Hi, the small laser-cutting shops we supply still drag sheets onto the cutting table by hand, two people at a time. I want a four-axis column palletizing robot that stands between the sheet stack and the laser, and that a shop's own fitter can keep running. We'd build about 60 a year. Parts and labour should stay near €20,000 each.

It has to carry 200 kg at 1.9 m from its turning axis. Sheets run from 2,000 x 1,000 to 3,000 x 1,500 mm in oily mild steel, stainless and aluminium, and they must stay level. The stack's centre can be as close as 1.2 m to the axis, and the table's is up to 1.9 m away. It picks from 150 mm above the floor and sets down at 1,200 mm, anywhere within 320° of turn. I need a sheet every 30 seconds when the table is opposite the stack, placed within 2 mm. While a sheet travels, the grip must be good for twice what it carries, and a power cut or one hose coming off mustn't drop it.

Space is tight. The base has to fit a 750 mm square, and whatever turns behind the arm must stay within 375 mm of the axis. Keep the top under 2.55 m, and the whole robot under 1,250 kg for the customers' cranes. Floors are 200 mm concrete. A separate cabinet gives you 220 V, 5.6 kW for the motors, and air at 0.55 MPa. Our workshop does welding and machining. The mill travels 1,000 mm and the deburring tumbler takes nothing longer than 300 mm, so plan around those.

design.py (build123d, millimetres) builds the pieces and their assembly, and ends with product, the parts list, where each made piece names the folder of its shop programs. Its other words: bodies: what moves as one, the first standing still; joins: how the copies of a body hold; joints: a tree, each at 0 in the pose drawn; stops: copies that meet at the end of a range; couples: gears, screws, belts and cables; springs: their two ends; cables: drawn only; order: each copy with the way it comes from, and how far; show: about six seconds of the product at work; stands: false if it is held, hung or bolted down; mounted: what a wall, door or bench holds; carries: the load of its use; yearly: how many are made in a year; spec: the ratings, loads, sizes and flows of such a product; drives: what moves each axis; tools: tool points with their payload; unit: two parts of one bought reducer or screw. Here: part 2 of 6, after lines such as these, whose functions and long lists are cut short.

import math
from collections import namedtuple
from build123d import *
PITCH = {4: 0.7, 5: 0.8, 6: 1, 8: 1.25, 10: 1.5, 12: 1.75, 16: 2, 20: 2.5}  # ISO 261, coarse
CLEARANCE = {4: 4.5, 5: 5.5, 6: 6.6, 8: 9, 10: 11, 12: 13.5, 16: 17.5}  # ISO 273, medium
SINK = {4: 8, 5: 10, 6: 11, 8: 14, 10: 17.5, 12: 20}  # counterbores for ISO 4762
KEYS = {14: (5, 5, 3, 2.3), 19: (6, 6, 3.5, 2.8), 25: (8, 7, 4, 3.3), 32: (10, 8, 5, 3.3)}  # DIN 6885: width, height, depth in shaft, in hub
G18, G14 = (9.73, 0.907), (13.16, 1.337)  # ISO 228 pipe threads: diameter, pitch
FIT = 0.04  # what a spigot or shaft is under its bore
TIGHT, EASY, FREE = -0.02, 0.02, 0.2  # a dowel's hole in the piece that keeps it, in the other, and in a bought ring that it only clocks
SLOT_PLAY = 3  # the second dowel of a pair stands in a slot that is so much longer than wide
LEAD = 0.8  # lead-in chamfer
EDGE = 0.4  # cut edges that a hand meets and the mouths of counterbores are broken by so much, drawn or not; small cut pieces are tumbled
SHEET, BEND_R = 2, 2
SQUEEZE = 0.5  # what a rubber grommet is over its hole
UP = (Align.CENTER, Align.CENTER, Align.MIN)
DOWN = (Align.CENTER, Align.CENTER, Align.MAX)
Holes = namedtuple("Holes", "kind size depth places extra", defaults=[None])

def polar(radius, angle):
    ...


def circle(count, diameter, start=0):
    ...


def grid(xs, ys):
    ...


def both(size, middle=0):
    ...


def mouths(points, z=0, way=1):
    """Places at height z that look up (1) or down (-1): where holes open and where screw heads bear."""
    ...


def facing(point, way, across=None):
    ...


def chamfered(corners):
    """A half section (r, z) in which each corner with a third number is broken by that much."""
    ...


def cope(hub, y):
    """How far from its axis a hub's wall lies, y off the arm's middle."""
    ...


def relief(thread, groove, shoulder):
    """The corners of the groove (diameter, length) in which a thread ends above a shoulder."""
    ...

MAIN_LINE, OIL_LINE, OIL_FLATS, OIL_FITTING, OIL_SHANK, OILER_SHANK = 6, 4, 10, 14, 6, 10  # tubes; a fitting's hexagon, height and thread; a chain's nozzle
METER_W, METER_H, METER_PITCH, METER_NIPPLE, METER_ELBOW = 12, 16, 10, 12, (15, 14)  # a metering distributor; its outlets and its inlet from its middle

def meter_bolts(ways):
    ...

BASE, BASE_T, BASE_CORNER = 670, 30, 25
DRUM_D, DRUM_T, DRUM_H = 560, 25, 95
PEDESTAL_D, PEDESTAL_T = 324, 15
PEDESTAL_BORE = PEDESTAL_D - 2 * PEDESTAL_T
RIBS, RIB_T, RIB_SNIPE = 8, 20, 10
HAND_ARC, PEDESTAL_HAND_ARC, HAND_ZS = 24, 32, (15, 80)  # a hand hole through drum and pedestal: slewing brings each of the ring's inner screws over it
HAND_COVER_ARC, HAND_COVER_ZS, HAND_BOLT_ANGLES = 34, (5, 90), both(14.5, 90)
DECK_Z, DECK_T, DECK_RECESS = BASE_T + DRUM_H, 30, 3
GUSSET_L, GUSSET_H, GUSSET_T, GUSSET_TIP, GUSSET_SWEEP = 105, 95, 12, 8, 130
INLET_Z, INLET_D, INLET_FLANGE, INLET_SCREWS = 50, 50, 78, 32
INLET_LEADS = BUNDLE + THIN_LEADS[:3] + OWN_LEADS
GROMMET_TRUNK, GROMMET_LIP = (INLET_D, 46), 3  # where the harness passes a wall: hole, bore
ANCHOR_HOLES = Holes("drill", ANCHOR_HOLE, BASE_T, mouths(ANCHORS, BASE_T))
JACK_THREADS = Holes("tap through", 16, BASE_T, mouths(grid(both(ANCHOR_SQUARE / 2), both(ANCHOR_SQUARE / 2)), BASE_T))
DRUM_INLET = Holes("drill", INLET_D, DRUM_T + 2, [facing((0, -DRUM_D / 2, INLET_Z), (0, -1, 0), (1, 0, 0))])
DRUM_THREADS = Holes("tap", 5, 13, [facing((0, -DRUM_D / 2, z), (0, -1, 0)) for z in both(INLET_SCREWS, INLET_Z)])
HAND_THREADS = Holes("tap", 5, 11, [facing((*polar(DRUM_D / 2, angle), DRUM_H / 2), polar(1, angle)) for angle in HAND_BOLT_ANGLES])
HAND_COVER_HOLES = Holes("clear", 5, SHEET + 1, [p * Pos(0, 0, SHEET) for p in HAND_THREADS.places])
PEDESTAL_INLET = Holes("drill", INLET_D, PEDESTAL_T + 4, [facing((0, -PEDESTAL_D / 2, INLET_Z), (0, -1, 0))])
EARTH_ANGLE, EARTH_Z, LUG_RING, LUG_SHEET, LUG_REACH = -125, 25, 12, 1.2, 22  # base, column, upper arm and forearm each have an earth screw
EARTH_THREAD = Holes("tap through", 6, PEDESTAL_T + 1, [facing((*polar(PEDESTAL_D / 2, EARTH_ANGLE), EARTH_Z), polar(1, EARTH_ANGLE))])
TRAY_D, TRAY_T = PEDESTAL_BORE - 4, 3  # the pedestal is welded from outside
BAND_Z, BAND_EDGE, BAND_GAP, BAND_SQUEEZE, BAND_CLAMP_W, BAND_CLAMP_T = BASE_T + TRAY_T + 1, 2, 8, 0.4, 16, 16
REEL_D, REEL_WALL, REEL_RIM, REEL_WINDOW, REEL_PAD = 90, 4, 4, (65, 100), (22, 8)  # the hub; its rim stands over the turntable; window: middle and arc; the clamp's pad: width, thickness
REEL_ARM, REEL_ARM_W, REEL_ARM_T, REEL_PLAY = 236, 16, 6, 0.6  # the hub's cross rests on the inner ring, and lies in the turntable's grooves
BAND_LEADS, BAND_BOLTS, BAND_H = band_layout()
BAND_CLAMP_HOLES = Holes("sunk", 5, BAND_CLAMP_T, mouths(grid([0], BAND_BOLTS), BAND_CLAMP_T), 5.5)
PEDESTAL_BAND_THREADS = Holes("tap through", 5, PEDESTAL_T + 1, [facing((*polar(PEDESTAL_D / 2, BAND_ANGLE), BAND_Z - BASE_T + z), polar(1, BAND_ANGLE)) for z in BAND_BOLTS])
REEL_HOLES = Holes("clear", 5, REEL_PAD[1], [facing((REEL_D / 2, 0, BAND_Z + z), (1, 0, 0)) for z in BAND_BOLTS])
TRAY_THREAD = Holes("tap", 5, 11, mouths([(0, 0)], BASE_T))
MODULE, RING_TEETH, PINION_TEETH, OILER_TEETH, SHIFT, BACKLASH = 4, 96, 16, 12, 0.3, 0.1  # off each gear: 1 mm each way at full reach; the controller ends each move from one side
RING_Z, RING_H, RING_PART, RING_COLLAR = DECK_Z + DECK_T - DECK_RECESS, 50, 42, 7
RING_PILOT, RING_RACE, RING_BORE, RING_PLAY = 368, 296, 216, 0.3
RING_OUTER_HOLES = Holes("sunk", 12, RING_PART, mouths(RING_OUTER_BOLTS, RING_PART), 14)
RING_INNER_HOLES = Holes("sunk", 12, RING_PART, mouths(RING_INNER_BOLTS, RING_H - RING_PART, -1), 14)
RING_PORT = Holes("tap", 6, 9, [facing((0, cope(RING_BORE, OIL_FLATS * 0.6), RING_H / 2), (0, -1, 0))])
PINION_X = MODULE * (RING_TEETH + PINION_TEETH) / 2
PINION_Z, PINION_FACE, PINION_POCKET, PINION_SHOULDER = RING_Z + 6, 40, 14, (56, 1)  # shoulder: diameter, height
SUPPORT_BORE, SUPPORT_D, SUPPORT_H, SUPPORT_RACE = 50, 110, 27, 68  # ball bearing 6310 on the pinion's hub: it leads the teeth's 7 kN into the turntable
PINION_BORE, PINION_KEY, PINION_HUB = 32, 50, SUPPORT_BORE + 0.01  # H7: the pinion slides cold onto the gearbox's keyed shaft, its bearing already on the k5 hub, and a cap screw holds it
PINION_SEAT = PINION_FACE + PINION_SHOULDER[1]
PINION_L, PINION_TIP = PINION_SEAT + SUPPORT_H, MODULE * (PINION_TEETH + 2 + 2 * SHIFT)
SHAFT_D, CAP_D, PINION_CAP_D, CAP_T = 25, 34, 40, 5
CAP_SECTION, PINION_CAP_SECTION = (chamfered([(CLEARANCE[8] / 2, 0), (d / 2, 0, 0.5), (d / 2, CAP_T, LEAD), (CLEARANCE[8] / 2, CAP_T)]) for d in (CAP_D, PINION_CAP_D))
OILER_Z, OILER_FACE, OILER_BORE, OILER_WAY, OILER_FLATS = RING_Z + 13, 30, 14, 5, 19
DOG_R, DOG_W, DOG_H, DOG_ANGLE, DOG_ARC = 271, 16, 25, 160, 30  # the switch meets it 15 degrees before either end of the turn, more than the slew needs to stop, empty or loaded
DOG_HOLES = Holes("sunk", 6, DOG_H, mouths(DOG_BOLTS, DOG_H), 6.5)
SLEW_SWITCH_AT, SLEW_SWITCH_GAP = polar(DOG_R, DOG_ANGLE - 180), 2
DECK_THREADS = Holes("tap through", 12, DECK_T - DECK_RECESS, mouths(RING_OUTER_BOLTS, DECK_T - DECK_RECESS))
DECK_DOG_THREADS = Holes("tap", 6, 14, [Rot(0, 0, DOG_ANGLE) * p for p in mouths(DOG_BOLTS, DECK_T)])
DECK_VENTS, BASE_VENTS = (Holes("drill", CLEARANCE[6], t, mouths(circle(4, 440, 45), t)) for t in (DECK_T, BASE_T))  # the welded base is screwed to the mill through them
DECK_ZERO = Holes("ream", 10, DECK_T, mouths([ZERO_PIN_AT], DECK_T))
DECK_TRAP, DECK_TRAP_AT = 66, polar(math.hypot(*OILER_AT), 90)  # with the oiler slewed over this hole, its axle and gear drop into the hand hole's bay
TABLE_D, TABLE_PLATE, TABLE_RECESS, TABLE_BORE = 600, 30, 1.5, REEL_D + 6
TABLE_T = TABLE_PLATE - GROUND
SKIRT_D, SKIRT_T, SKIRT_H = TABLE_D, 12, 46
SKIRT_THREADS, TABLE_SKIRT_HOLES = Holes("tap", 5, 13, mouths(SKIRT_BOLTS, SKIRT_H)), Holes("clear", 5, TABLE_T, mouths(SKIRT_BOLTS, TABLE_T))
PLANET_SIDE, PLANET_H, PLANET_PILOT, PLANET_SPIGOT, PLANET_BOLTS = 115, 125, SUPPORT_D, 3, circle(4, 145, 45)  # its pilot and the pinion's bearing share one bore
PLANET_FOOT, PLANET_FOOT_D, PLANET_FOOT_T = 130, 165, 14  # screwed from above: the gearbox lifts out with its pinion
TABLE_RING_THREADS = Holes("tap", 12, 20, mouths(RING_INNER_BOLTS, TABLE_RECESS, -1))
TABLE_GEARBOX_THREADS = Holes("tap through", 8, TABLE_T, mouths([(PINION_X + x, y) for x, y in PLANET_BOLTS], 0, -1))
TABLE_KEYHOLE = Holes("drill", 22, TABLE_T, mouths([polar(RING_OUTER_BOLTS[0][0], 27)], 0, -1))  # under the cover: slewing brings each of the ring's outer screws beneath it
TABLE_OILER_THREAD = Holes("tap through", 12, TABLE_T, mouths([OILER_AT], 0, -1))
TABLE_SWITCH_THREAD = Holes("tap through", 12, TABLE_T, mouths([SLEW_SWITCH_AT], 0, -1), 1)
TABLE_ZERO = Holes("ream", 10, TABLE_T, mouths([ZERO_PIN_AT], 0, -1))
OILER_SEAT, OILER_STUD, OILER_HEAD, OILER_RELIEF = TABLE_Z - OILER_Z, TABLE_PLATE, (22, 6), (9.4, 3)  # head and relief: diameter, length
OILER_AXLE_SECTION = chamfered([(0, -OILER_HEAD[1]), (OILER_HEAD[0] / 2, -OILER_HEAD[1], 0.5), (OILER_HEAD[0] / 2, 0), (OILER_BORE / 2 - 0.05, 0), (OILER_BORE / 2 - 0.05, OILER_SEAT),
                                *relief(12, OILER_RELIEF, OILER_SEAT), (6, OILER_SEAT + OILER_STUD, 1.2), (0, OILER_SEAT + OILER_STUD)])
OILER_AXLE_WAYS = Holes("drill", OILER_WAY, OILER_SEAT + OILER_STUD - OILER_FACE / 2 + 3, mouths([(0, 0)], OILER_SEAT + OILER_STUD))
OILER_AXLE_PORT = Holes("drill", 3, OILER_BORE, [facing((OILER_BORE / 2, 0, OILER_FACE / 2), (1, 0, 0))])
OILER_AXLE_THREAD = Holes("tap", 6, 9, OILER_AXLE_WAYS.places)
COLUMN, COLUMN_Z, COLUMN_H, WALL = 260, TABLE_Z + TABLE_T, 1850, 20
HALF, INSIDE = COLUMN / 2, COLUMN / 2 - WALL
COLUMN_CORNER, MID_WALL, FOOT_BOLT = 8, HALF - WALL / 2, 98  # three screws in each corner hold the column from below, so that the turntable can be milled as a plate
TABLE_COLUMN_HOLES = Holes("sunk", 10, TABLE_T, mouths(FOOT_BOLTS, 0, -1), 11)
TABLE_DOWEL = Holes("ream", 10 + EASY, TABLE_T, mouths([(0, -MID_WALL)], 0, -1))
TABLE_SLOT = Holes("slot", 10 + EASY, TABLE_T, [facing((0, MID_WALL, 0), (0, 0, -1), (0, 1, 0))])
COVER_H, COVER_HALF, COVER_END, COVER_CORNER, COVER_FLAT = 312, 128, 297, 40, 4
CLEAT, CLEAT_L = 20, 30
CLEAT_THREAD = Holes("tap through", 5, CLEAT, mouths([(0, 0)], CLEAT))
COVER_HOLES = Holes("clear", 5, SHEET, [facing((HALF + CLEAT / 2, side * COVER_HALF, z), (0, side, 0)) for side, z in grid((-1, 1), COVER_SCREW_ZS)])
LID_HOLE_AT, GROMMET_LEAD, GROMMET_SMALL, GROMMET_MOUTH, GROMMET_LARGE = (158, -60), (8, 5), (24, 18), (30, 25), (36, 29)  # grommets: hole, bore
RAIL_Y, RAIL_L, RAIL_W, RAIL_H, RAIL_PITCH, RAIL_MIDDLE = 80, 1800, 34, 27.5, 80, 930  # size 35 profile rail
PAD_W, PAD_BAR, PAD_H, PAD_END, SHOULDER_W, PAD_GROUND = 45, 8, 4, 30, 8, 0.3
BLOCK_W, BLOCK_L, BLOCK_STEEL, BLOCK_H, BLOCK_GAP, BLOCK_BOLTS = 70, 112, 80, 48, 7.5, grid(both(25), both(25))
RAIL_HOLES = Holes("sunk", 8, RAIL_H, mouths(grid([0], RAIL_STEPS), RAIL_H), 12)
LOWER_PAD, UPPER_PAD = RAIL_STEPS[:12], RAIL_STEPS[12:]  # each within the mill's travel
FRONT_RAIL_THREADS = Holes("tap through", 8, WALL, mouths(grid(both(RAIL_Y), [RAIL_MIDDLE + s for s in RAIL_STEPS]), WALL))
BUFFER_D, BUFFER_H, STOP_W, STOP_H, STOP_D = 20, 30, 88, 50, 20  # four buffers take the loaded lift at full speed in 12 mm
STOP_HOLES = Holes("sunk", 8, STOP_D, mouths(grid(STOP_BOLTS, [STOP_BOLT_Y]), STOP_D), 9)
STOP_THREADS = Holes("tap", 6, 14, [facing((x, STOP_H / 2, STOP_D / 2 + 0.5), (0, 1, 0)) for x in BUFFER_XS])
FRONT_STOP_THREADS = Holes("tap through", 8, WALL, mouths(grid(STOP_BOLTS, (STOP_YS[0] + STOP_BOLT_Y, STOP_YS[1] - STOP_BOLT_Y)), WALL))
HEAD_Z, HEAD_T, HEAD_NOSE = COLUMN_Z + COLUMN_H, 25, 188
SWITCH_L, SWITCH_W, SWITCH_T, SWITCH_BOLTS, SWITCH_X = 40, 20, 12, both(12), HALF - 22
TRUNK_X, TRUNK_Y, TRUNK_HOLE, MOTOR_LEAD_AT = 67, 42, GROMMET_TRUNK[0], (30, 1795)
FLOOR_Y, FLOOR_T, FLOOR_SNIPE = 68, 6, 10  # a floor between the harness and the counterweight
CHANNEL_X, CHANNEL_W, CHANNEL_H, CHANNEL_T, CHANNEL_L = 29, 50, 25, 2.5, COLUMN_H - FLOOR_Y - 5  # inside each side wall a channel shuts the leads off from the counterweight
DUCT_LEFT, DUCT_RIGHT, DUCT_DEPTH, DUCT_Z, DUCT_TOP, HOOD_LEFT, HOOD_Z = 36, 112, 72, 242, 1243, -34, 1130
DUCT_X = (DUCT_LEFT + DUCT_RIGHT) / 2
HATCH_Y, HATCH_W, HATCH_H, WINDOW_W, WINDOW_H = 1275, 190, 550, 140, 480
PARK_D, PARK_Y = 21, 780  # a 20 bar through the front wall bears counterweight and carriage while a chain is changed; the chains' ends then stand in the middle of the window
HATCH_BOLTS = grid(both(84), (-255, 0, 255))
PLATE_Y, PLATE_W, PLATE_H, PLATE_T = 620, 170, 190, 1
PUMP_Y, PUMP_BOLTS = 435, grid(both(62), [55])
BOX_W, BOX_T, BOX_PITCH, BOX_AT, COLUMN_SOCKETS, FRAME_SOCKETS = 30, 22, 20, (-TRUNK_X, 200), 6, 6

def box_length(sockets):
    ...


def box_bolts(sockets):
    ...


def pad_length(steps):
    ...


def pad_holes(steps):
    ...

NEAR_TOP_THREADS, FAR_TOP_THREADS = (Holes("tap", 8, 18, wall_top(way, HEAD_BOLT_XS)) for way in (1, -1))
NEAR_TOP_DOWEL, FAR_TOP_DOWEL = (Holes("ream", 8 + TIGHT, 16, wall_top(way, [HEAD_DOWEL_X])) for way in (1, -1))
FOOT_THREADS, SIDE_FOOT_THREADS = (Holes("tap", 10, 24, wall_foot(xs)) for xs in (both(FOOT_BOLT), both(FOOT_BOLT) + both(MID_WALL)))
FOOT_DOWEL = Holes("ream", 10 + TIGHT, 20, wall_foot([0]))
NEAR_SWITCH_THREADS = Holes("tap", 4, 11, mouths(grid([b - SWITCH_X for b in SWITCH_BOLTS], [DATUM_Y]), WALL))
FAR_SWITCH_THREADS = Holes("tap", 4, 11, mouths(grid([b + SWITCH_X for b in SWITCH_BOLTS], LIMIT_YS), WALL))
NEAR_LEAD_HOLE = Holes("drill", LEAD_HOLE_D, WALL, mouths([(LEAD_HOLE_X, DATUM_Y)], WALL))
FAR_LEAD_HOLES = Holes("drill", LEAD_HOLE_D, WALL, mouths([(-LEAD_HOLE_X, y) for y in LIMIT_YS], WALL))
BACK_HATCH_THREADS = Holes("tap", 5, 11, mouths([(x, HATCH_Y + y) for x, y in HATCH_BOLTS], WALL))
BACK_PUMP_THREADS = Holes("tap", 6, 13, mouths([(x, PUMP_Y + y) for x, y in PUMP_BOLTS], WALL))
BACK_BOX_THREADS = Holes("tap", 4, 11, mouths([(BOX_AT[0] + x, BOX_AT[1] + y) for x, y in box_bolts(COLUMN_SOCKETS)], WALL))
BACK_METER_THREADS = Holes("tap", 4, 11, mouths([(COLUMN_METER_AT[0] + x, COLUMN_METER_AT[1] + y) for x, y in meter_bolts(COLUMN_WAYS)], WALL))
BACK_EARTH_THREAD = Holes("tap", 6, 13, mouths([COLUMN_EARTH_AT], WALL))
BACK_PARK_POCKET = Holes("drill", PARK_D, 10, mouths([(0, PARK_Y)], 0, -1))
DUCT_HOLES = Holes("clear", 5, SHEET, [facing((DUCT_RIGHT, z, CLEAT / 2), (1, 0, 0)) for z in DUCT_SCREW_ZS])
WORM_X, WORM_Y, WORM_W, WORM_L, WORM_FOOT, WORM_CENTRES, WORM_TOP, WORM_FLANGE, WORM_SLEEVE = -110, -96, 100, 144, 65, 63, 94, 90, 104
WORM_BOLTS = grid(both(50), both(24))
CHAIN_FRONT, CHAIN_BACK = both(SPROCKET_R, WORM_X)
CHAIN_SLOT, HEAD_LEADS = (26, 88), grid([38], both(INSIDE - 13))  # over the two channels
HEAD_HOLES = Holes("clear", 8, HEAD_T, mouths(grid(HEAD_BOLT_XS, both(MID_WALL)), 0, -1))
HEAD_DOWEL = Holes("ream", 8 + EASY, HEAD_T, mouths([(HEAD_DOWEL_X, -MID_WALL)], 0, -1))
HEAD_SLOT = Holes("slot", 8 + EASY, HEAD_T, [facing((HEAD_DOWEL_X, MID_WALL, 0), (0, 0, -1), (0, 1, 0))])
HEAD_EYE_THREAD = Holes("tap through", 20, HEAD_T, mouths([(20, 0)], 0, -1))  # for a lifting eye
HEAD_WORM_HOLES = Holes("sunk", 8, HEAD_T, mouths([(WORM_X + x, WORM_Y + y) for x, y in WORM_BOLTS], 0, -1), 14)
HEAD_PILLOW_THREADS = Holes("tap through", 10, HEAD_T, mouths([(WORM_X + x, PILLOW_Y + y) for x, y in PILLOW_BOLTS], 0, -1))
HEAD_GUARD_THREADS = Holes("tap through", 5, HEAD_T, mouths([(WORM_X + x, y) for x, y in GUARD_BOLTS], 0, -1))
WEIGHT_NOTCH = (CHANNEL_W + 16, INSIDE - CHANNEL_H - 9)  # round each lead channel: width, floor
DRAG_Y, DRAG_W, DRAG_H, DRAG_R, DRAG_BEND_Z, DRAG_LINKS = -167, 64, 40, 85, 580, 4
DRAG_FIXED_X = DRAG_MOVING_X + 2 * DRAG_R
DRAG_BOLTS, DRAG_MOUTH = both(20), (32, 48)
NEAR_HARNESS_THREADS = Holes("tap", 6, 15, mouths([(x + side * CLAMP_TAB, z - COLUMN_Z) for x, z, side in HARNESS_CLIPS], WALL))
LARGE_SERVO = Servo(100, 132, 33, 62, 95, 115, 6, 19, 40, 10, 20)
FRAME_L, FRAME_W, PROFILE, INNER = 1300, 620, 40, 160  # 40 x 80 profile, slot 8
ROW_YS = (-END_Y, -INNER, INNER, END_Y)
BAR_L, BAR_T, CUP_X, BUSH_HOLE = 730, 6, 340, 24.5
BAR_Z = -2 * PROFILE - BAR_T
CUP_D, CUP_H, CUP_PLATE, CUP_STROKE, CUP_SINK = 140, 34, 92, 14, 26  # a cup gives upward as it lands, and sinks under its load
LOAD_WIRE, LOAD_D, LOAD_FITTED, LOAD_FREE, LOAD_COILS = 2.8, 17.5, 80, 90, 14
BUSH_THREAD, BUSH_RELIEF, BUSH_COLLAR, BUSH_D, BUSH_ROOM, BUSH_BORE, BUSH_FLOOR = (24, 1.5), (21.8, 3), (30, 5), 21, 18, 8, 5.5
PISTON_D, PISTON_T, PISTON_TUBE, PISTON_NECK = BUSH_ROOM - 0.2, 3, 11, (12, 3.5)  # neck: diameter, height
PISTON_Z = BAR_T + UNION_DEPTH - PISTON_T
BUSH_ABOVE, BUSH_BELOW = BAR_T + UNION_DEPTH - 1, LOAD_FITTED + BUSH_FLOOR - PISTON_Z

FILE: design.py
BUSH_SECTION = chamfered([(BUSH_BORE / 2, -BUSH_BELOW, 0.3), (BUSH_D / 2, -BUSH_BELOW, 0.5), (BUSH_D / 2, -BUSH_COLLAR[1]), (BUSH_COLLAR[0] / 2, -BUSH_COLLAR[1], 0.5), (BUSH_COLLAR[0] / 2, 0, 0.5),
                          *relief(BUSH_THREAD[0], BUSH_RELIEF, 0), (BUSH_THREAD[0] / 2, BUSH_ABOVE, 1.1), (BUSH_ROOM / 2, BUSH_ABOVE, 0.3), (BUSH_ROOM / 2, BUSH_FLOOR - BUSH_BELOW), (BUSH_BORE / 2, BUSH_FLOOR - BUSH_BELOW)])
PISTON_TOP = PISTON_T + PISTON_NECK[1]
PISTON_SECTION = chamfered([(BUSH_BORE / 2, CUP_SINK - LOAD_FITTED, 0.3), (PISTON_TUBE / 2, CUP_SINK - LOAD_FITTED, 0.3), (PISTON_TUBE / 2, 0), (PISTON_D / 2, 0, 0.3), (PISTON_D / 2, PISTON_T, 0.3),
                            (PISTON_NECK[0] / 2, PISTON_T), (PISTON_NECK[0] / 2, PISTON_TOP, 0.5), (BUSH_BORE / 2, PISTON_TOP)])
STEM_HEAD_D, STEM_HEAD, STEM_FLAT, STEM_SEAT, STEM_THREAD, STEM_STUD, STEM_RELIEF, STEM_NUT = 22, 26, 9, 12, 6, 14, (4.6, 2), 7
SPRING_WIRE, SPRING_D, SPRING_FITTED, SPRING_FREE, SPRING_COILS = 0.9, 15.2, 28, 57, 8  # with the stem's weight it presses the cup onto the sheet with 11 to 14 N
STEM_STOP = STEM_HEAD + SPRING_FITTED - CUP_STROKE
STEM_TOP = STEM_HEAD + SPRING_FITTED + BUSH_BELOW + PISTON_Z + PISTON_TOP
STEM_SHOULDER = STEM_TOP - STEM_RELIEF[1]  # the locking nut levels the cup
STEM_SECTION = chamfered([(0, 0), (STEM_HEAD_D / 2, 0, 0.5), (STEM_HEAD_D / 2, STEM_HEAD, 0.5), (STEM_SEAT / 2, STEM_HEAD), (STEM_SEAT / 2, STEM_STOP), (BUSH_BORE / 2 - 0.03, STEM_STOP),
                          (BUSH_BORE / 2 - 0.03, STEM_SHOULDER), *relief(STEM_THREAD, STEM_RELIEF, STEM_SHOULDER), (STEM_THREAD / 2, STEM_TOP + STEM_STUD, 0.7), (0, STEM_TOP + STEM_STUD)])
STEM_PORT_Z = 19
STEM_CUP_THREAD = Holes("tap", G14[0], 11, mouths([(0, 0)], 0, -1), G14[1])
STEM_WAY = Holes("drill", 6, STEM_PORT_Z + 3, mouths([(0, 0)], 0, -1))
STEM_PORT = Holes("tap", G18[0], 7.5, [facing((0, STEM_FLAT, STEM_PORT_Z), (0, 1, 0))], G18[1])
STEM_Z = BAR_Z + PISTON_Z + PISTON_TOP - STEM_TOP
CUPS = grid(both(CUP_X), ROW_YS)
# A sleeve on one stem rises before the contact switch. With the cup free its top lies 10 under the switch's axis, and 4 under its rim; it trips at half stroke and covers it from there on
CONTACT_CUP, CONTACT_D, CONTACT_DROP, CONTACT_GAP = 4, 15, 10, 1.5
CONTACT_H = -PROFILE / 2 - CONTACT_DROP - (STEM_Z + STEM_TOP + STEM_NUT)
SENSOR_D, SENSOR_L, SENSOR_NOSE, SENSOR_NUT = 12, 45, 16, (17, 4)  # M12 x 1; nose: from its bracket; nut: flats, height
HOLDER_FOOT, HOLDER_LEG, HOLDER_W, HOLDER_BOLTS, HOLDER_SLOT = 46, 44, 34, both(12, -26), (20.5, 12.5)  # the slot sets the switch 4 up or down
HOLDER_EYE = (0, 0, CUP_X - FRAME_W / 2)
HOLDER_CORNERS = [(-HOLDER_FOOT, SHEET / 2), (0, SHEET / 2), (0, HOLDER_LEG)]
HOLDER_HOLES = Holes("clear", 4, SHEET, mouths(grid(HOLDER_BOLTS, [0]), SHEET))
CONTACT_SECTION = chamfered([(0, 0), (CONTACT_D / 2, 0, 0.5), (CONTACT_D / 2, CONTACT_H, 0.5), (0, CONTACT_H)])
CONTACT_THREAD = Holes("tap", STEM_THREAD, 10, mouths([(0, 0)], 0, -1))


# ================================================================ shared features
def holes(*patterns):
    """Cuts patterns of holes in the part that is being built. A blind thread is drilled two pitches deeper."""
    for h in patterns:
        if h.kind == "slot":
            with BuildSketch(*[Plane(p) for p in h.places]) as slot:
                SlotOverall(h.size + SLOT_PLAY, h.size)
            extrude(slot.sketch, amount=-h.depth, mode=Mode.SUBTRACT)
            continue
        with Locations(*h.places):
            if h.kind == "sunk":
                Cylinder(SINK[h.size] / 2, h.extra, align=DOWN, mode=Mode.SUBTRACT)
            if h.kind == "tap":
                pitch = h.extra or PITCH[h.size]
                Cylinder(tap_drill(h) / 2, h.depth + 2 * pitch, align=DOWN, mode=Mode.SUBTRACT)
            Cylinder((CLEARANCE[h.size] if h.kind in ("clear", "sunk") else h.size) / 2, h.depth, align=DOWN, mode=Mode.SUBTRACT)


def break_edges(plate, *faces):
    """Breaks the outline of the plate that is being built, on its lowest face (0), its highest (-1) or both."""
    flats = plate.faces().filter_by(Plane.XY).sort_by(Axis.Z)
    chamfer([edge for k in faces for edge in flats[k].outer_wire().edges()], EDGE)


def tap_drill(h):
    return round((h.size - (h.extra or PITCH[h.size])) * 20) / 20


def half_section(points):
    with BuildSketch(Plane.XZ) as section:
        Polygon(*points, align=None)
    return section.sketch


def turned(points):
    revolve(half_section(points), Axis.Z)


def round_part(points):
    with BuildPart() as part:
        turned(points)
    return part.part


def tube(outside, inside, length):
    with BuildPart() as part:
        Cylinder(outside / 2, length, align=UP)
        Hole(inside / 2)
    return part.part


def shell(inside, outside, zs, middle, arc, mode=Mode.ADD):
    """A part of a ring about z: between two radii and two heights, and over an arc about the angle middle."""
    revolve(Rot(0, 0, middle - arc / 2) * half_section([(inside, zs[0]), (outside, zs[0]), (outside, zs[1]), (inside, zs[1])]), Axis.Z, arc, mode=mode)


def hexagon(flats, low, high):
    with BuildSketch(Plane.XY.offset(low)) as outline:
        RegularPolygon(flats / 2, 6, major_radius=False, rotation=30)
    extrude(outline.sketch, amount=high - low)


def keyway(bore, low, high):
    """A hub's keyway, toward +x."""
    width, _, _, depth = KEYS[bore]
    with Locations((0, 0, low)):
        Box(bore / 2 + depth, width, high - low, align=(Align.MIN, Align.CENTER, Align.MIN), mode=Mode.SUBTRACT)


def key_outline(shaft, middle, length, play=0):
    with BuildSketch(Plane.YZ.offset(shaft / 2 - KEYS[shaft][2])) as outline:
        with Locations((0, middle)):
            SlotOverall(length - play, KEYS[shaft][0] - play, rotation=90)
    return outline.sketch


def fitted_key(shaft, middle, length):
    """The key that a bought shaft comes with."""
    extrude(key_outline(shaft, middle, length, FIT), amount=KEYS[shaft][1])


def gear_outline(teeth, shift):
    """Involute teeth of 20 degrees; a tooth points along +x."""
    pitch = MODULE * teeth / 2
    base, tip, root = pitch * math.cos(math.radians(20)), pitch + MODULE * (1 + shift), pitch - MODULE * (1.25 - shift)
    involute = lambda r: math.tan(math.acos(base / r)) - math.acos(base / r)
    thick = (MODULE * (math.pi / 2 + 2 * shift * math.tan(math.radians(20))) - BACKLASH) / (2 * pitch)
    half = lambda r: math.degrees(thick + involute(pitch) - involute(max(r, base)))
    radii = [root + (tip - root) * k / 4 for k in range(5)]
    with BuildLine() as tooth:
        Spline(*[polar(r, -half(r)) for r in radii])
        ThreePointArc(polar(tip, -half(tip)), (tip, 0), polar(tip, half(tip)))
        Spline(*[polar(r, half(r)) for r in radii])
        Line(polar(root, half(root)), polar(root, 360 / teeth - half(root)))
    return Face(Wire([edge.rotate(Axis.Z, 360 * k / teeth) for k in range(teeth) for edge in tooth.edges()]))


def folded(corners, plane):
    """The section of sheet whose middle runs through these corners, each bent at BEND_R."""
    with BuildSketch(plane) as section:
        with BuildLine():
            FilletPolyline(*corners, radius=BEND_R + SHEET / 2)
            offset(amount=SHEET / 2, kind=Kind.INTERSECTION)
        make_face()
        for end, before in ((corners[0], corners[1]), (corners[-1], corners[-2])):  # square ends
            with Locations(Location(end, math.degrees(math.atan2(end[1] - before[1], end[0] - before[0])))):
                Rectangle(SHEET, 2 * SHEET, align=(Align.MIN, Align.CENTER), mode=Mode.SUBTRACT)
    return section.sketch


# ================================================================ base
def make_base_plate():
    with BuildPart() as plate:
        with BuildSketch():
            RectangleRounded(BASE, BASE, BASE_CORNER)
        extrude(amount=BASE_T)
        break_edges(plate, -1)
        holes(ANCHOR_HOLES, JACK_THREADS, BASE_VENTS, TRAY_THREAD)
        rims = plate.edges().filter_by(GeomType.CIRCLE).group_by(Axis.Z)[-1]
        chamfer([rim for rim in rims if round(2 * rim.radius) in (ANCHOR_HOLES.size, JACK_THREADS.size)], EDGE)
    return plate.part


def make_drum():
    with BuildPart() as drum:
        add(tube(DRUM_D, DRUM_D - 2 * DRUM_T, DRUM_H))
        shell(DRUM_D / 2 - DRUM_T - 1, DRUM_D / 2 + 1, HAND_ZS, 90, HAND_ARC, Mode.SUBTRACT)
        holes(DRUM_INLET, DRUM_THREADS, HAND_THREADS)
    return drum.part


def make_hand_cover():
    with BuildPart() as cover:
        shell(DRUM_D / 2, DRUM_D / 2 + SHEET, HAND_COVER_ZS, 90, HAND_COVER_ARC)
        holes(HAND_COVER_HOLES)
    return cover.part


def make_pedestal():  # carries the deck under the slewing ring
    with BuildPart() as pedestal:
        add(tube(PEDESTAL_D, PEDESTAL_BORE, DRUM_H))
        shell(PEDESTAL_D / 2 - PEDESTAL_T - 1, PEDESTAL_D / 2 + 1, HAND_ZS, 90, PEDESTAL_HAND_ARC, Mode.SUBTRACT)
        holes(PEDESTAL_INLET, EARTH_THREAD, PEDESTAL_BAND_THREADS)
    return pedestal.part


def make_base_rib():  # from the pedestal to the drum; its corners clear their welds
    start, end = PEDESTAL_D / 2, cope(DRUM_D - 2 * DRUM_T, RIB_T / 2)
    with BuildPart() as rib:
        with BuildSketch():
            Polygon(*chamfered([(start, 0, RIB_SNIPE), (end, 0, RIB_SNIPE), (end, DRUM_H), (start, DRUM_H)]), align=None)
        extrude(amount=RIB_T)
    return rib.part


def make_deck():
    with BuildPart() as deck:
        add(tube(DRUM_D, PEDESTAL_BORE, DECK_T))
        with Locations(DECK_TRAP_AT):
            Hole(DECK_TRAP / 2)
        holes(Holes("drill", RING_PILOT, DECK_RECESS, mouths([(0, 0)], DECK_T)), DECK_THREADS, DECK_DOG_THREADS, DECK_ZERO, DECK_VENTS)
    return deck.part


def make_base_gusset():
    with BuildPart() as gusset:
        with BuildSketch():
            with BuildLine():
                Polyline((GUSSET_TIP, GUSSET_H), (0, GUSSET_H), (0, 0), (GUSSET_L, 0), (GUSSET_L, GUSSET_TIP))
                RadiusArc((GUSSET_L, GUSSET_TIP), (GUSSET_TIP, GUSSET_H), GUSSET_SWEEP)
            make_face()
        extrude(amount=GUSSET_T)
    return gusset.part


def make_slew_dog():
    with BuildPart() as dog:
        shell(DOG_R - DOG_W / 2, DOG_R + DOG_W / 2, (0, DOG_H), 0, DOG_ARC)
        holes(DOG_HOLES)
    return dog.part


def make_earth_lug():
    with BuildPart() as lug:
        Cylinder(LUG_RING / 2, LUG_SHEET, align=UP)
        Box(LUG_REACH - 4, 5, LUG_SHEET, align=(Align.MIN, Align.CENTER, Align.MIN))
        holes(Holes("clear", 6, LUG_SHEET, mouths([(0, 0)], LUG_SHEET)))
        with Locations(facing((LUG_REACH, 0, 3.5), (1, 0, 0))):
            Cylinder(3.3, 10, align=DOWN)
            Cylinder(2, 8, align=DOWN, mode=Mode.SUBTRACT)
    return lug.part


def make_cable_tray():
    return tube(TRAY_D, CLEARANCE[5], TRAY_T)


def make_band_clamp():  # each lead is squeezed between its step and the face that the clamp is screwed to
    with BuildPart() as clamp:
        Box(BAND_CLAMP_W, BAND_H, BAND_CLAMP_T, align=(Align.CENTER, Align.MIN, Align.MIN))
        fillet(clamp.edges().filter_by(Axis.Y).group_by(Axis.Z)[-1], 2)
        for d, y in BAND_LEADS.values():
            with Locations((0, y)):
                Box(BAND_CLAMP_W, d, d - BAND_SQUEEZE, align=UP, mode=Mode.SUBTRACT)
        holes(BAND_CLAMP_HOLES)
    return clamp.part


def make_cable_hub():  # the band enters by the window, and its leads rise inside, clear of the turntable's bore
    outside, inside, top, cross = REEL_D / 2, REEL_D / 2 - REEL_WALL, COLUMN_Z + REEL_RIM, RING_Z + RING_H
    with BuildPart() as hub:
        with BuildSketch(Plane.XY.offset(cross)):
            for angle in both(45):
                SlotOverall(REEL_ARM - REEL_PLAY, REEL_ARM_W - REEL_PLAY, rotation=angle)
            Circle(inside + 1, mode=Mode.SUBTRACT)
        extrude(amount=REEL_ARM_T - REEL_PLAY / 2)
        turned(chamfered([(inside, BAND_Z), (outside, BAND_Z), (outside, top, 1), (inside, top, 2)]))
        shell(inside - 1, outside + 1, (BAND_Z - 1, BAND_Z + BAND_H + 10), *REEL_WINDOW, Mode.SUBTRACT)
        with Locations((outside, 0, BAND_Z)):
            Box(REEL_PAD[1], REEL_PAD[0], BAND_H, align=(Align.MAX, Align.CENTER, Align.MIN))
        holes(REEL_HOLES, Holes("drill", 10, 2 * REEL_WALL, [facing((0, outside, RING_Z + RING_H / 2), (0, 1, 0))]))  # for the ring's grease line
    return hub.part


def make_base_connector():
    with BuildPart() as connector:
        turned(chamfered([(0, -DRUM_T - 4), (INLET_D / 2 - 0.3, -DRUM_T - 4, 1), (INLET_D / 2 - 0.3, 0), (INLET_FLANGE / 2, 0), (INLET_FLANGE / 2, 6, 1), (26, 6), (26, 24, 2), (0, 24)]))
        holes(Holes("clear", 5, 6, mouths(grid([0], both(INLET_SCREWS)), 6)), Holes("drill", 4, 6, mouths([(x, -y) for x, y in INLET_LEADS], -DRUM_T - 4, -1) + mouths([(0, 0)], 24)))
    return connector.part


# ================================================================ slew
def make_ring_outer():
    with BuildPart() as ring:
        Cylinder((RING_PILOT - RING_PLAY) / 2, RING_COLLAR, align=UP)
        extrude(Location((0, 0, RING_COLLAR), (0, 0, 180 / RING_TEETH)) * gear_outline(RING_TEETH, -SHIFT), amount=RING_PART - RING_COLLAR, dir=(0, 0, 1))
        Hole(RING_RACE / 2 + 0.05)
        revolve(half_section([(RING_RACE / 2, RING_H / 2 - 10), (RING_RACE / 2 + 10, RING_H / 2), (RING_RACE / 2, RING_H / 2 + 10)]), Axis.Z, mode=Mode.SUBTRACT)
        holes(RING_OUTER_HOLES)
    return ring.part


def make_ring_inner():  # the row of balls is drawn as one rib
    race, low = RING_RACE / 2 - FIT, RING_H - RING_PART
    with BuildPart() as ring:
        turned(chamfered([(RING_BORE / 2, low, 1), (race, low), (race, RING_H / 2 - 9.9), (race + 9.9, RING_H / 2), (race, RING_H / 2 + 9.9), (race, RING_H, LEAD), (RING_BORE / 2, RING_H, 1)]))
        holes(RING_INNER_HOLES, RING_PORT)
    return ring.part


def pinion_section(stock=0):
    """Bore and hub are left with stock, and ground after hardening."""
    bore, hub, pocket, shoulder = PINION_BORE / 2 - stock, PINION_HUB / 2 + stock, PINION_CAP_D / 2 + 1, PINION_SHOULDER[0] / 2
    return chamfered([(bore, PINION_POCKET, LEAD + stock), (pocket, PINION_POCKET), (pocket, 0, LEAD), (PINION_TIP / 2, 0), (PINION_TIP / 2, PINION_FACE),
                      (shoulder, PINION_FACE), (shoulder, PINION_SEAT), (hub, PINION_SEAT), (hub, PINION_L, LEAD + stock), (bore, PINION_L, LEAD + stock)])


def make_pinion():
    with BuildPart() as pinion:
        turned(pinion_section())
        extrude(gear_outline(PINION_TEETH, SHIFT), amount=PINION_L, dir=(0, 0, 1), mode=Mode.INTERSECT)
        keyway(PINION_BORE, PINION_POCKET, PINION_L)
    return pinion.part


def make_pinion_cap():
    return round_part(PINION_CAP_SECTION)


def support_race(play):
    r, middle = SUPPORT_RACE / 2 + play, SUPPORT_H / 2
    return [(r, 0), (r, middle - 9 - play), (r + 9 + play, middle), (r, middle + 9 + play), (r, SUPPORT_H)]


def make_support_outer():
    return round_part(chamfered([(SUPPORT_D / 2, 0, 2), (SUPPORT_D / 2, SUPPORT_H, 2), *support_race(0.05)[::-1]]))


def make_support_inner():  # the row of balls is drawn as one rib
    return round_part(chamfered([(SUPPORT_BORE / 2, 0, 1), *support_race(0), (SUPPORT_BORE / 2, SUPPORT_H, 1)]))


def make_shaft_cap():
    return round_part(CAP_SECTION)


def make_oiler_gear():
    with BuildPart() as gear:
        extrude(gear_outline(OILER_TEETH, SHIFT), amount=OILER_FACE, dir=(0, 0, 1))
        Cylinder(11, OILER_SEAT - 0.3, align=UP)
        Hole(OILER_BORE / 2)
    return gear.part


def make_oiler_axle():
    with BuildPart() as axle:
        turned(OILER_AXLE_SECTION)
        with BuildSketch():  # a hexagon for a socket, which comes up through the deck
            Circle(OILER_HEAD[0])
            RegularPolygon(OILER_FLATS / 2, 6, major_radius=False, mode=Mode.SUBTRACT)
        extrude(amount=-OILER_HEAD[1], mode=Mode.SUBTRACT)
        holes(OILER_AXLE_WAYS, OILER_AXLE_PORT, OILER_AXLE_THREAD)
    return axle.part


PLANET_SHOULDER = PINION_Z + PINION_L - COLUMN_Z
PLANET_END = PINION_Z + PINION_POCKET + 1 - COLUMN_Z
PLANET_FOOT_HOLES = Holes("clear", 8, PLANET_FOOT_T, mouths(PLANET_BOLTS, PLANET_FOOT_T))
PLANET_MOTOR_THREADS = Holes("tap", 6, 14, mouths(circle(4, LARGE_SERVO.bolts, 45), PLANET_H))
PLANET_SHAFT_THREAD = Holes("tap", 8, 19, mouths([(0, 0)], PLANET_END, -1))


def make_planetary_case():
    with BuildPart() as case:
        turned(chamfered([(0, -PLANET_SPIGOT), ((PLANET_PILOT - FIT) / 2, -PLANET_SPIGOT, LEAD), ((PLANET_PILOT - FIT) / 2, 0), (PLANET_SIDE / 2 - 2, 0), (PLANET_SIDE / 2 - 2, PLANET_H - 30), (0, PLANET_H - 30)]))
        with BuildSketch():
            Rectangle(PLANET_FOOT, PLANET_FOOT)
            Circle(PLANET_FOOT_D / 2, mode=Mode.INTERSECT)
        extrude(amount=PLANET_FOOT_T)
        with BuildSketch(Plane.XY.offset(PLANET_H)):
            RectangleRounded(LARGE_SERVO.side, LARGE_SERVO.side, 14)
        extrude(amount=-30)
        revolve(half_section([(0, -PLANET_SPIGOT), (20.05, -PLANET_SPIGOT), (20.05, 19.9), (42.5, 19.9), (42.5, 86.1), (20.05, 86.1), (20.05, PLANET_H - 4), (LARGE_SERVO.pilot / 2, PLANET_H - 4),
                              (LARGE_SERVO.pilot / 2, PLANET_H), (0, PLANET_H)]), Axis.Z, mode=Mode.SUBTRACT)
        holes(PLANET_FOOT_HOLES, PLANET_MOTOR_THREADS)
    return case.part


def make_planetary_output():
    with BuildPart() as output:
        turned(chamfered([(0, PLANET_END), ((PINION_BORE - EASY) / 2, PLANET_END, LEAD), ((PINION_BORE - EASY) / 2, PLANET_SHOULDER), (20, PLANET_SHOULDER), (20, 20), (42, 20), (42, 60), (0, 60)]))
        fitted_key(PINION_BORE, (PLANET_END + PLANET_SHOULDER) / 2, PINION_KEY)
        holes(PLANET_SHAFT_THREAD)
    return output.part


def input_hub(servo, face, sections):
    """A reducer's input, bored and keyed for the servo whose flange lies at z = face. DIN 6885: the key is h9 and the keyway JS9, with 0.045 of play at most."""
    with BuildPart() as hub:
        turned(sections)
        holes(Holes("drill", servo.shaft, servo.reach + 1, mouths([(0, 0)], face)))
        keyway(servo.shaft, face - servo.reach - 1, face)
    return hub.part


def make_planetary_input():
    return input_hub(LARGE_SERVO, PLANET_H, [(0, 60.2), (36, 60.2), (36, 86), (20, 86), (20, PLANET_H - 6), (0, PLANET_H - 6)])


SLEW_SWITCH_TIP = DECK_Z + DECK_T + DOG_H + SLEW_SWITCH_GAP - COLUMN_Z


def make_slew_switch():
    with BuildPart() as switch:
        turned(chamfered([(0, SLEW_SWITCH_TIP), (6, SLEW_SWITCH_TIP, 0.5), (6, 24), (4, 24), (4, 30), (0, 30)]))
        with BuildSketch():
            RegularPolygon(8.5, 6, major_radius=False)
        extrude(amount=4)
    return switch.part


# ================================================================ servos: flange face at z = 0, shaft down, plugs toward +x
def servo_plugs(s):
    """Where the power and brake lead, and the encoder lead, leave."""
    return [(s.side / 2 + s.plug, 0, s.body - s.plug), (s.cap_side / 2 + s.plug, 0, s.body + s.cap / 2)]


def servo_inside(s, play):
    """Shaft, magnets, brake disc and encoder disc."""
    shaft, brake = s.shaft / 2 + play / 6, s.body * 0.78
    return [(0, -s.reach), (shaft - FIT / 2, -s.reach), (shaft - FIT / 2, -3), (shaft + 1, -3), (shaft + 1, s.flange + 4 - play), (s.side / 4 + play, s.flange + 4 - play), (s.side / 4 + play, brake - 8 + play),
            (shaft, brake - 8 + play), (shaft, brake - play), (s.side / 3 + play, brake - play), (s.side / 3 + play, brake + 4 + play), (shaft - 3, brake + 4 + play), (shaft - 3, s.body + 6 - play),
            (s.cap_side / 3 + play, s.body + 6 - play), (s.cap_side / 3 + play, s.body + 8 + play), (0, s.body + 8 + play)]

def make_servo_case(s):
    with BuildPart() as case:
        with BuildSketch():
            RectangleRounded(s.side, s.side, s.side * 0.08)
        extrude(amount=s.body)
        with BuildSketch(Plane.XY.offset(s.flange)):  # the corners are hollowed for the screws, and the sides fluted
            with PolarLocations(s.bolts / 2 + s.side * 0.2 - s.screw, 4, 45):
                RectangleRounded(s.side * 0.4, s.side * 0.4, s.screw)
            for k in range(4):
                with Locations(Rot(0, 0, 90 * k)), Locations(*grid([s.side / 2], both(s.side * 0.16))):
                    Circle(s.side * 0.02)
        extrude(amount=s.body, mode=Mode.SUBTRACT)
        with BuildSketch(Plane.XY.offset(s.body)):
            RectangleRounded(s.cap_side, s.cap_side, s.cap_side * 0.3)
        extrude(amount=s.cap)
        chamfer(case.edges().group_by(Axis.Z)[-1], 1.5)
        Cylinder((s.pilot - FIT) / 2, 3, align=DOWN)
        for at, size in zip(servo_plugs(s), (s.plug, s.plug * 0.7)):
            with Locations(facing(at, (1, 0, 0))):
                Cylinder(size / 2, s.plug + 2, align=DOWN)
                Cylinder(2.5, 4, align=DOWN, mode=Mode.SUBTRACT)
        revolve(half_section(servo_inside(s, 0.3)), Axis.Z, mode=Mode.SUBTRACT)
        holes(Holes("clear", s.screw, s.flange, mouths(circle(4, s.bolts, 45), s.flange)))
    return case.part


def make_servo_rotor(s):
    with BuildPart() as rotor:
        turned(servo_inside(s, 0))
        fitted_key(s.shaft, -s.reach * 0.6, s.reach * 0.7)
    return rotor.part


# ================================================================ turntable and column
def make_turntable():
    with BuildPart() as table:
        add(tube(TABLE_D, TABLE_BORE, TABLE_T))
        break_edges(table, -1)
        holes(Holes("drill", RING_RACE, TABLE_RECESS, mouths([(0, 0)], 0, -1)), Holes("drill", PLANET_PILOT, TABLE_T, mouths([(PINION_X, 0)], 0, -1)))
        with BuildSketch():  # the grooves that turn the cable hub
            for angle in both(45):
                SlotOverall(REEL_ARM, REEL_ARM_W, rotation=angle)
        extrude(amount=TABLE_RECESS + REEL_ARM_T, mode=Mode.SUBTRACT)
        holes(TABLE_RING_THREADS, TABLE_GEARBOX_THREADS, TABLE_KEYHOLE, TABLE_OILER_THREAD, TABLE_SWITCH_THREAD, TABLE_ZERO, TABLE_COLUMN_HOLES, TABLE_DOWEL, TABLE_SLOT, TABLE_SKIRT_HOLES)
    return table.part


def make_skirt():
    with BuildPart() as skirt:
        add(tube(SKIRT_D, SKIRT_D - 2 * SKIRT_T, SKIRT_H))
        break_edges(skirt, 0)
        holes(SKIRT_THREADS)
    return skirt.part


def cover_turns():
    """The slew cover's corner: its centre, and the angle at which it runs into the round end, a short flat later."""
    y = COVER_HALF - COVER_CORNER
    centre = (math.sqrt((COVER_END - COVER_CORNER) ** 2 + COVER_FLAT ** 2 - y * y), y)
    return centre, math.degrees(math.atan2(y, centre[0]) - math.atan2(COVER_FLAT, COVER_END - COVER_CORNER))


def cover_outline(inset):
    (x, y), angle = cover_turns()
    r = COVER_CORNER - inset
    leaves = (x + polar(r, angle)[0], y + polar(r, angle)[1])
    meets = polar(COVER_END - inset, angle)
    with BuildSketch() as outline:
        with BuildLine():
            Polyline((HALF, 0), (HALF, y + r), (x, y + r))
            RadiusArc((x, y + r), leaves, r)
            Line(leaves, meets)
            RadiusArc(meets, (COVER_END - inset, 0), COVER_END - inset)
            Line((COVER_END - inset, 0), (HALF, 0))
        make_face()
        mirror(about=Plane.XZ)
    return outline.sketch


def make_slew_cover():
    with BuildPart() as cover:
        extrude(cover_outline(0), amount=COVER_H, dir=(0, 0, 1))
        extrude(cover_outline(SHEET), amount=COVER_H, dir=(0, 0, 1), mode=Mode.SUBTRACT)
        holes(COVER_HOLES)
    return cover.part


def make_slew_cover_lid():
    with BuildPart() as lid:
        extrude(cover_outline(0), amount=SHEET, dir=(0, 0, 1))
        with Locations(LID_HOLE_AT):
            Hole(GROMMET_SMALL[0] / 2)
    return lid.part


def make_cleat():  # welded along the three sides that the sheet doesn't lie on
    with BuildPart() as cleat:
        Box(CLEAT, CLEAT_L, CLEAT, align=UP)
        holes(CLEAT_THREAD)
    return cleat.part


def wall(width):
    Box(width, COLUMN_H, WALL, align=(Align.CENTER, Align.MIN, Align.MIN))


def side_wall():
    with BuildSketch(Plane.XZ) as section:
        Rectangle(COLUMN, WALL, align=(Align.CENTER, Align.MIN))
        fillet(section.vertices().group_by(Axis.Y)[-1], COLUMN_CORNER)
    extrude(section.sketch, amount=COLUMN_H, dir=(0, 1, 0))


def make_column_front():
    with BuildPart() as front:
        wall(2 * INSIDE)
        with Locations((0, PARK_Y)):
            Hole(PARK_D / 2)
        holes(FRONT_RAIL_THREADS, FRONT_STOP_THREADS, FOOT_THREADS)
    return front.part


def rail_pad(steps):  # x = 0 under its rail's middle
    with BuildPart() as pad:
        with Locations((-RAIL_W / 2 - SHOULDER_W, 0)):
            Box(PAD_W, pad_length(steps), PAD_H, align=(Align.MIN, Align.CENTER, Align.MIN))
            Box(SHOULDER_W, pad_length(steps), PAD_BAR, align=(Align.MIN, Align.CENTER, Align.MIN))
        holes(pad_holes(steps))
    return pad.part


def make_lower_rail_pad():
    return rail_pad(LOWER_PAD)


def make_upper_rail_pad():
    return rail_pad(UPPER_PAD)


def make_lead_channel():  # along z, its back on y = 0
    with BuildPart() as channel:
        with BuildSketch():
            Rectangle(CHANNEL_W, CHANNEL_H, align=(Align.CENTER, Align.MIN))
            with Locations((0, CHANNEL_T)):
                Rectangle(CHANNEL_W - 2 * CHANNEL_T, CHANNEL_H, align=(Align.CENTER, Align.MIN), mode=Mode.SUBTRACT)
        extrude(amount=CHANNEL_L)
    return channel.part


def make_column_floor():
    with BuildPart() as floor:
        with BuildSketch() as outline:
            Rectangle(2 * INSIDE, 2 * INSIDE)
            chamfer(outline.vertices(), FLOOR_SNIPE)
            with Locations(*grid([CHANNEL_X], both(INSIDE))):
                RectangleRounded(WEIGHT_NOTCH[0], 2 * (INSIDE - WEIGHT_NOTCH[1]), 10, mode=Mode.SUBTRACT)
        extrude(amount=FLOOR_T)
    return floor.part


def make_column_back():
    with BuildPart() as back:
        wall(2 * INSIDE)
        with BuildSketch():
            with Locations((0, HATCH_Y)):
                RectangleRounded(WINDOW_W, WINDOW_H, 20)
            with Locations((-TRUNK_X, TRUNK_Y)):
                Circle(TRUNK_HOLE / 2)
        extrude(amount=WALL, mode=Mode.SUBTRACT)
        holes(BACK_HATCH_THREADS, BACK_PUMP_THREADS, BACK_BOX_THREADS, BACK_METER_THREADS, BACK_EARTH_THREAD, BACK_PARK_POCKET, FOOT_THREADS)
    return back.part


def make_column_near_side():
    with BuildPart() as side:
        side_wall()
        with Locations((TRUNK_X, TRUNK_Y)):
            Hole(TRUNK_HOLE / 2)
        with Locations(MOTOR_LEAD_AT):
            Hole(GROMMET_SMALL[0] / 2)
        holes(NEAR_TOP_THREADS, NEAR_TOP_DOWEL, NEAR_SWITCH_THREADS, NEAR_HARNESS_THREADS, NEAR_LEAD_HOLE, SIDE_FOOT_THREADS, FOOT_DOWEL)
    return side.part


def make_column_far_side():
    with BuildPart() as side:
        side_wall()
        holes(FAR_TOP_THREADS, FAR_TOP_DOWEL, FAR_SWITCH_THREADS, FAR_LEAD_HOLES, SIDE_FOOT_THREADS, FOOT_DOWEL)
    return side.part


def make_hatch():
    with BuildPart() as hatch:
        with BuildSketch():
            RectangleRounded(HATCH_W, HATCH_H, 5)
        extrude(amount=SHEET)
        break_edges(hatch, -1)
        holes(Holes("clear", 5, SHEET, mouths(HATCH_BOLTS, SHEET)))
    return hatch.part


def make_rating_plate():
    with BuildPart() as plate:
        with BuildSketch():
            RectangleRounded(PLATE_W, PLATE_H, 4)
        extrude(amount=PLATE_T)
        break_edges(plate, -1)
    return plate.part


# The duct and its hood: x as on the column, y up from the floor, z out from the wall.
DUCT_CORNERS = [(DUCT_LEFT + SHEET / 2, 0), (DUCT_LEFT + SHEET / 2, DUCT_DEPTH - SHEET / 2), (DUCT_RIGHT - SHEET / 2, DUCT_DEPTH - SHEET / 2), (DUCT_RIGHT - SHEET / 2, 0)]
HOOD_CORNERS = [(DUCT_LEFT + SHEET, HOOD_Z + SHEET / 2), (HOOD_LEFT + SHEET / 2, HOOD_Z + SHEET / 2), (HOOD_LEFT + SHEET / 2, DUCT_TOP - SHEET / 2), (DUCT_RIGHT - SHEET - BEND_R, DUCT_TOP - SHEET / 2)]
DUCT_RELIEF = 2
HOOD_DEPTH = DUCT_DEPTH - SHEET
HOOD_BOLTS = grid([DRAG_FIXED_X - DRAG_H / 2 - 7], [-DRAG_Y - HALF + b for b in DRAG_BOLTS])
HOOD_HOLES = Holes("clear", 5, SHEET, [facing((x, HOOD_Z, z), (0, -1, 0)) for x, z in HOOD_BOLTS])
HOOD_MOUTH = Holes("drill", GROMMET_MOUTH[0], SHEET, [facing((DRAG_FIXED_X, HOOD_Z + SHEET, -DRAG_Y - HALF), (0, 1, 0))])


def make_cable_duct():
    with BuildPart() as duct:
        extrude(folded(DUCT_CORNERS, Plane.XZ.offset(-DUCT_TOP)), amount=DUCT_TOP - DUCT_Z, dir=(0, -1, 0))
        with Locations((DUCT_LEFT, HOOD_Z - DUCT_RELIEF, 0)):  # the left wall ends under the hood
            Box(SHEET + BEND_R, DUCT_TOP, DUCT_DEPTH, align=Align.MIN, mode=Mode.SUBTRACT)
        with Locations((HOOD_LEFT, HOOD_Z, HOOD_DEPTH)):
            Box(DUCT_X - HOOD_LEFT, DUCT_TOP - HOOD_Z, SHEET, align=Align.MIN)
        holes(DUCT_HOLES)
    return duct.part


def make_duct_hood():
    with BuildPart() as hood:
        extrude(folded(HOOD_CORNERS, Plane.XY), amount=HOOD_DEPTH, dir=(0, 0, 1))
        holes(HOOD_HOLES, HOOD_MOUTH)
    return hood.part


def rail_section(play):
    w, waist, h = RAIL_W / 2 + play, RAIL_W / 2 - 4.5 + play, RAIL_H + play
    with BuildSketch(Plane.XZ) as section:
        Polygon((0, 0), (w - 1, 0), (w, 1), (w, 12), (waist, 16), (waist, 19), (w, 22), (w, h - 1.5), (w - 1.5, h), (0, h), align=None)
        mirror(about=Plane.YZ)
    return section.sketch


def make_rail():
    with BuildPart() as rail:
        extrude(rail_section(0), amount=RAIL_L / 2, both=True)
        holes(RAIL_HOLES)
    return rail.part


BLOCK_THREADS = Holes("tap through", 8, 12, mouths(BLOCK_BOLTS, BLOCK_H))
BLOCK_PORT = Holes("tap", 6, 8, [facing((0, BLOCK_L / 2, BLOCK_H - 10.5), (0, 1, 0), (0, 0, 1))])


def make_rail_block():
    with BuildPart() as block:
        with Locations((0, 0, BLOCK_GAP)):
            Box(BLOCK_W, BLOCK_STEEL, BLOCK_H - BLOCK_GAP, align=UP)
            Box(BLOCK_W - 2, BLOCK_L, BLOCK_H - BLOCK_GAP - 2, align=UP)
        extrude(rail_section(0.05), amount=BLOCK_L, both=True, mode=Mode.SUBTRACT)
        holes(BLOCK_THREADS, BLOCK_PORT)
    return block.part


def make_stop_block():
    with BuildPart() as block:
        Box(STOP_W, STOP_H, STOP_D, align=UP)
        holes(STOP_HOLES, STOP_THREADS)
    return block.part


def make_buffer():
    return round_part(chamfered([(0, -12), (3, -12, 0.5), (3, 0), (BUFFER_D / 2, 0), (BUFFER_D / 2, BUFFER_H, 2), (0, BUFFER_H)]))


def make_block_switch():
    with BuildPart() as switch:
        Box(SWITCH_L, SWITCH_W, SWITCH_T, align=UP)
        chamfer(switch.edges().group_by(Axis.Z)[-1], 1)
        holes(Holes("clear", 4, SWITCH_T, mouths(grid(SWITCH_BOLTS, [0]), SWITCH_T)))
    return switch.part


def make_sensor_box(sockets):
    with BuildPart() as box:
        with BuildSketch():
            RectangleRounded(BOX_W, box_length(sockets), 5)
        extrude(amount=BOX_T - 8)
        with GridLocations(1, BOX_PITCH, 1, sockets):
            Cylinder(7, BOX_T, align=UP)
        holes(Holes("clear", 4, BOX_T, mouths(box_bolts(sockets), BOX_T - 8)))
    return box.part


def meter_outlet(ways, k):
    return -METER_NIPPLE, METER_PITCH * (k - (ways - 1) / 2), METER_H / 2


def make_distributor(ways, tee=False):
    with BuildPart() as block:
        Box(METER_W, METER_PITCH * (ways + 2), METER_H, align=UP)
        with Locations(*[facing(meter_outlet(ways, k), (-1, 0, 0)) for k in range(ways)]):
            Cylinder(3.5, METER_NIPPLE, align=DOWN)
        with Locations(facing((METER_ELBOW[0], 0, METER_H / 2), (1, 0, 0))):
            Cylinder(3, METER_ELBOW[0], align=DOWN)
        with Locations(facing((*METER_ELBOW, METER_H / 2), (0, 1, 0))):
            Cylinder(5, METER_ELBOW[1] + (METER_ELBOW[1] if tee else 5), align=DOWN)
        holes(Holes("clear", 4, METER_H, mouths(meter_bolts(ways), METER_H)))
    return block.part


def make_oil_fitting(shank=OIL_SHANK):
    with BuildPart() as fitting:
        turned(chamfered([(0, -shank), (3, -shank, 0.5), (3, 0), (4.5, 0), (4.5, OIL_FITTING, 0.5), (0, OIL_FITTING)]))
        hexagon(OIL_FLATS, 0, 5)
        holes(Holes("drill", OIL_LINE, 8, mouths([(0, 0)], OIL_FITTING)), Holes("drill", 2, OIL_FITTING + shank, mouths([(0, 0)], OIL_FITTING)))
    return fitting.part


def make_grommet(hole, bore):
    return round_part(chamfered([(bore / 2, -8), ((hole + SQUEEZE) / 2, -8, LEAD), ((hole + SQUEEZE) / 2, 0), (hole / 2 + GROMMET_LIP, 0), (hole / 2 + GROMMET_LIP, 2.5, 1), (bore / 2, 2.5, 1)]))


# The lubrication pump: x across the column's back, y up, z out from the wall.
PUMP_DECK, PUMP_DEPTH, PUMP_FILLER = (150, 10), 102, (-52, 68)


def make_pump_head():
    with BuildPart() as head:
        with Locations((0, 30, 0)):
            Box(PUMP_DECK[0], 70, 4, align=UP)
        Box(*PUMP_DECK, PUMP_DEPTH + 4, align=UP)
        with BuildSketch(Plane.XZ.offset(-PUMP_DECK[1] / 2)):
            with Locations((12, PUMP_DEPTH / 2 + 6)):
                RectangleRounded(84, PUMP_DEPTH - 20, 6)
        extrude(amount=-72)
        with Locations(facing((PUMP_FILLER[0], 32, 26), (-1, 0, 0))):  # the gauge on the outlet
            Cylinder(15, 14)
        with Locations(facing((PUMP_FILLER[0], 0, 26), (0, 1, 0))):
            Cylinder(5, 20, align=UP)
        holes(Holes("clear", 6, 4, mouths(PUMP_BOLTS, 4)))
    return head.part


def make_pump_tank():
    with BuildPart() as tank:
        with BuildSketch(Plane.XZ.offset(PUMP_DECK[1] / 2)):
            with Locations((0, PUMP_DEPTH / 2 + 4)):
                RectangleRounded(PUMP_DECK[0] - 14, PUMP_DEPTH - 12, 12)
        extrude(amount=78)
        fillet(tank.edges().group_by(Axis.Y)[0], 8)
        offset(amount=-3, openings=tank.faces().sort_by(Axis.Y)[-1])
    return tank.part


def make_pump_cap():
    return round_part(chamfered([(0, 0), (18, 0), (18, 14, 2), (0, 14)]))


# ================================================================ lift drive
def make_head_plate():
    with BuildPart() as plate:
        with BuildSketch():
            with Locations(((HALF - HEAD_NOSE) / 2, 0)):
                RectangleRounded(HALF + HEAD_NOSE, COLUMN, COLUMN_CORNER)
            with Locations((CHAIN_FRONT, 0), (CHAIN_FRONT - CHAIN_SLOT[0] * 0.7, 0), (CHAIN_BACK, 0)):  # the front slot is open
                RectangleRounded(*CHAIN_SLOT, 4, mode=Mode.SUBTRACT)
            with Locations(*HEAD_LEADS):
                Circle(GROMMET_SMALL[0] / 2, mode=Mode.SUBTRACT)
        extrude(amount=HEAD_T)
        break_edges(plate, 0, -1)
        holes(HEAD_HOLES, HEAD_DOWEL, HEAD_SLOT, HEAD_EYE_THREAD, HEAD_WORM_HOLES, HEAD_PILLOW_THREADS, HEAD_GUARD_THREADS)
    return plate.part


# The worm gearbox: about its output, which points along z toward the viewer; y is up.
WORM_FOOT_THREADS = Holes("tap", 8, 17, [facing((x, -WORM_FOOT, z), (0, -1, 0)) for x, z in WORM_BOLTS])
WORM_AXIS = facing((WORM_FLANGE, WORM_CENTRES, 0), (1, 0, 0), (0, -1, 0))
WORM_MOTOR_THREADS = Holes("tap through", 6, 14, [WORM_AXIS * m for m in mouths(circle(4, LARGE_SERVO.bolts, 45))])
WORM_COVER_D, WORM_COVER_BOLTS, WORM_RECESS, WORM_SEAL, WORM_PLUG_AT = 116, circle(8, 90, 22.5), 6, 62, (0, WORM_TOP - 22)


def worm_section(play):
    return [(0, -150 - play), (9 + play, -150 - play), (9 + play, -130 - play), (15 + play, -130 - play), (15 + play, -48 - play), (20 + play, -48 - play), (20 + play, -40 + play), (15 + play, -40 + play), (15 + play, -6 + 20 * play), (0, -6 + 20 * play)]
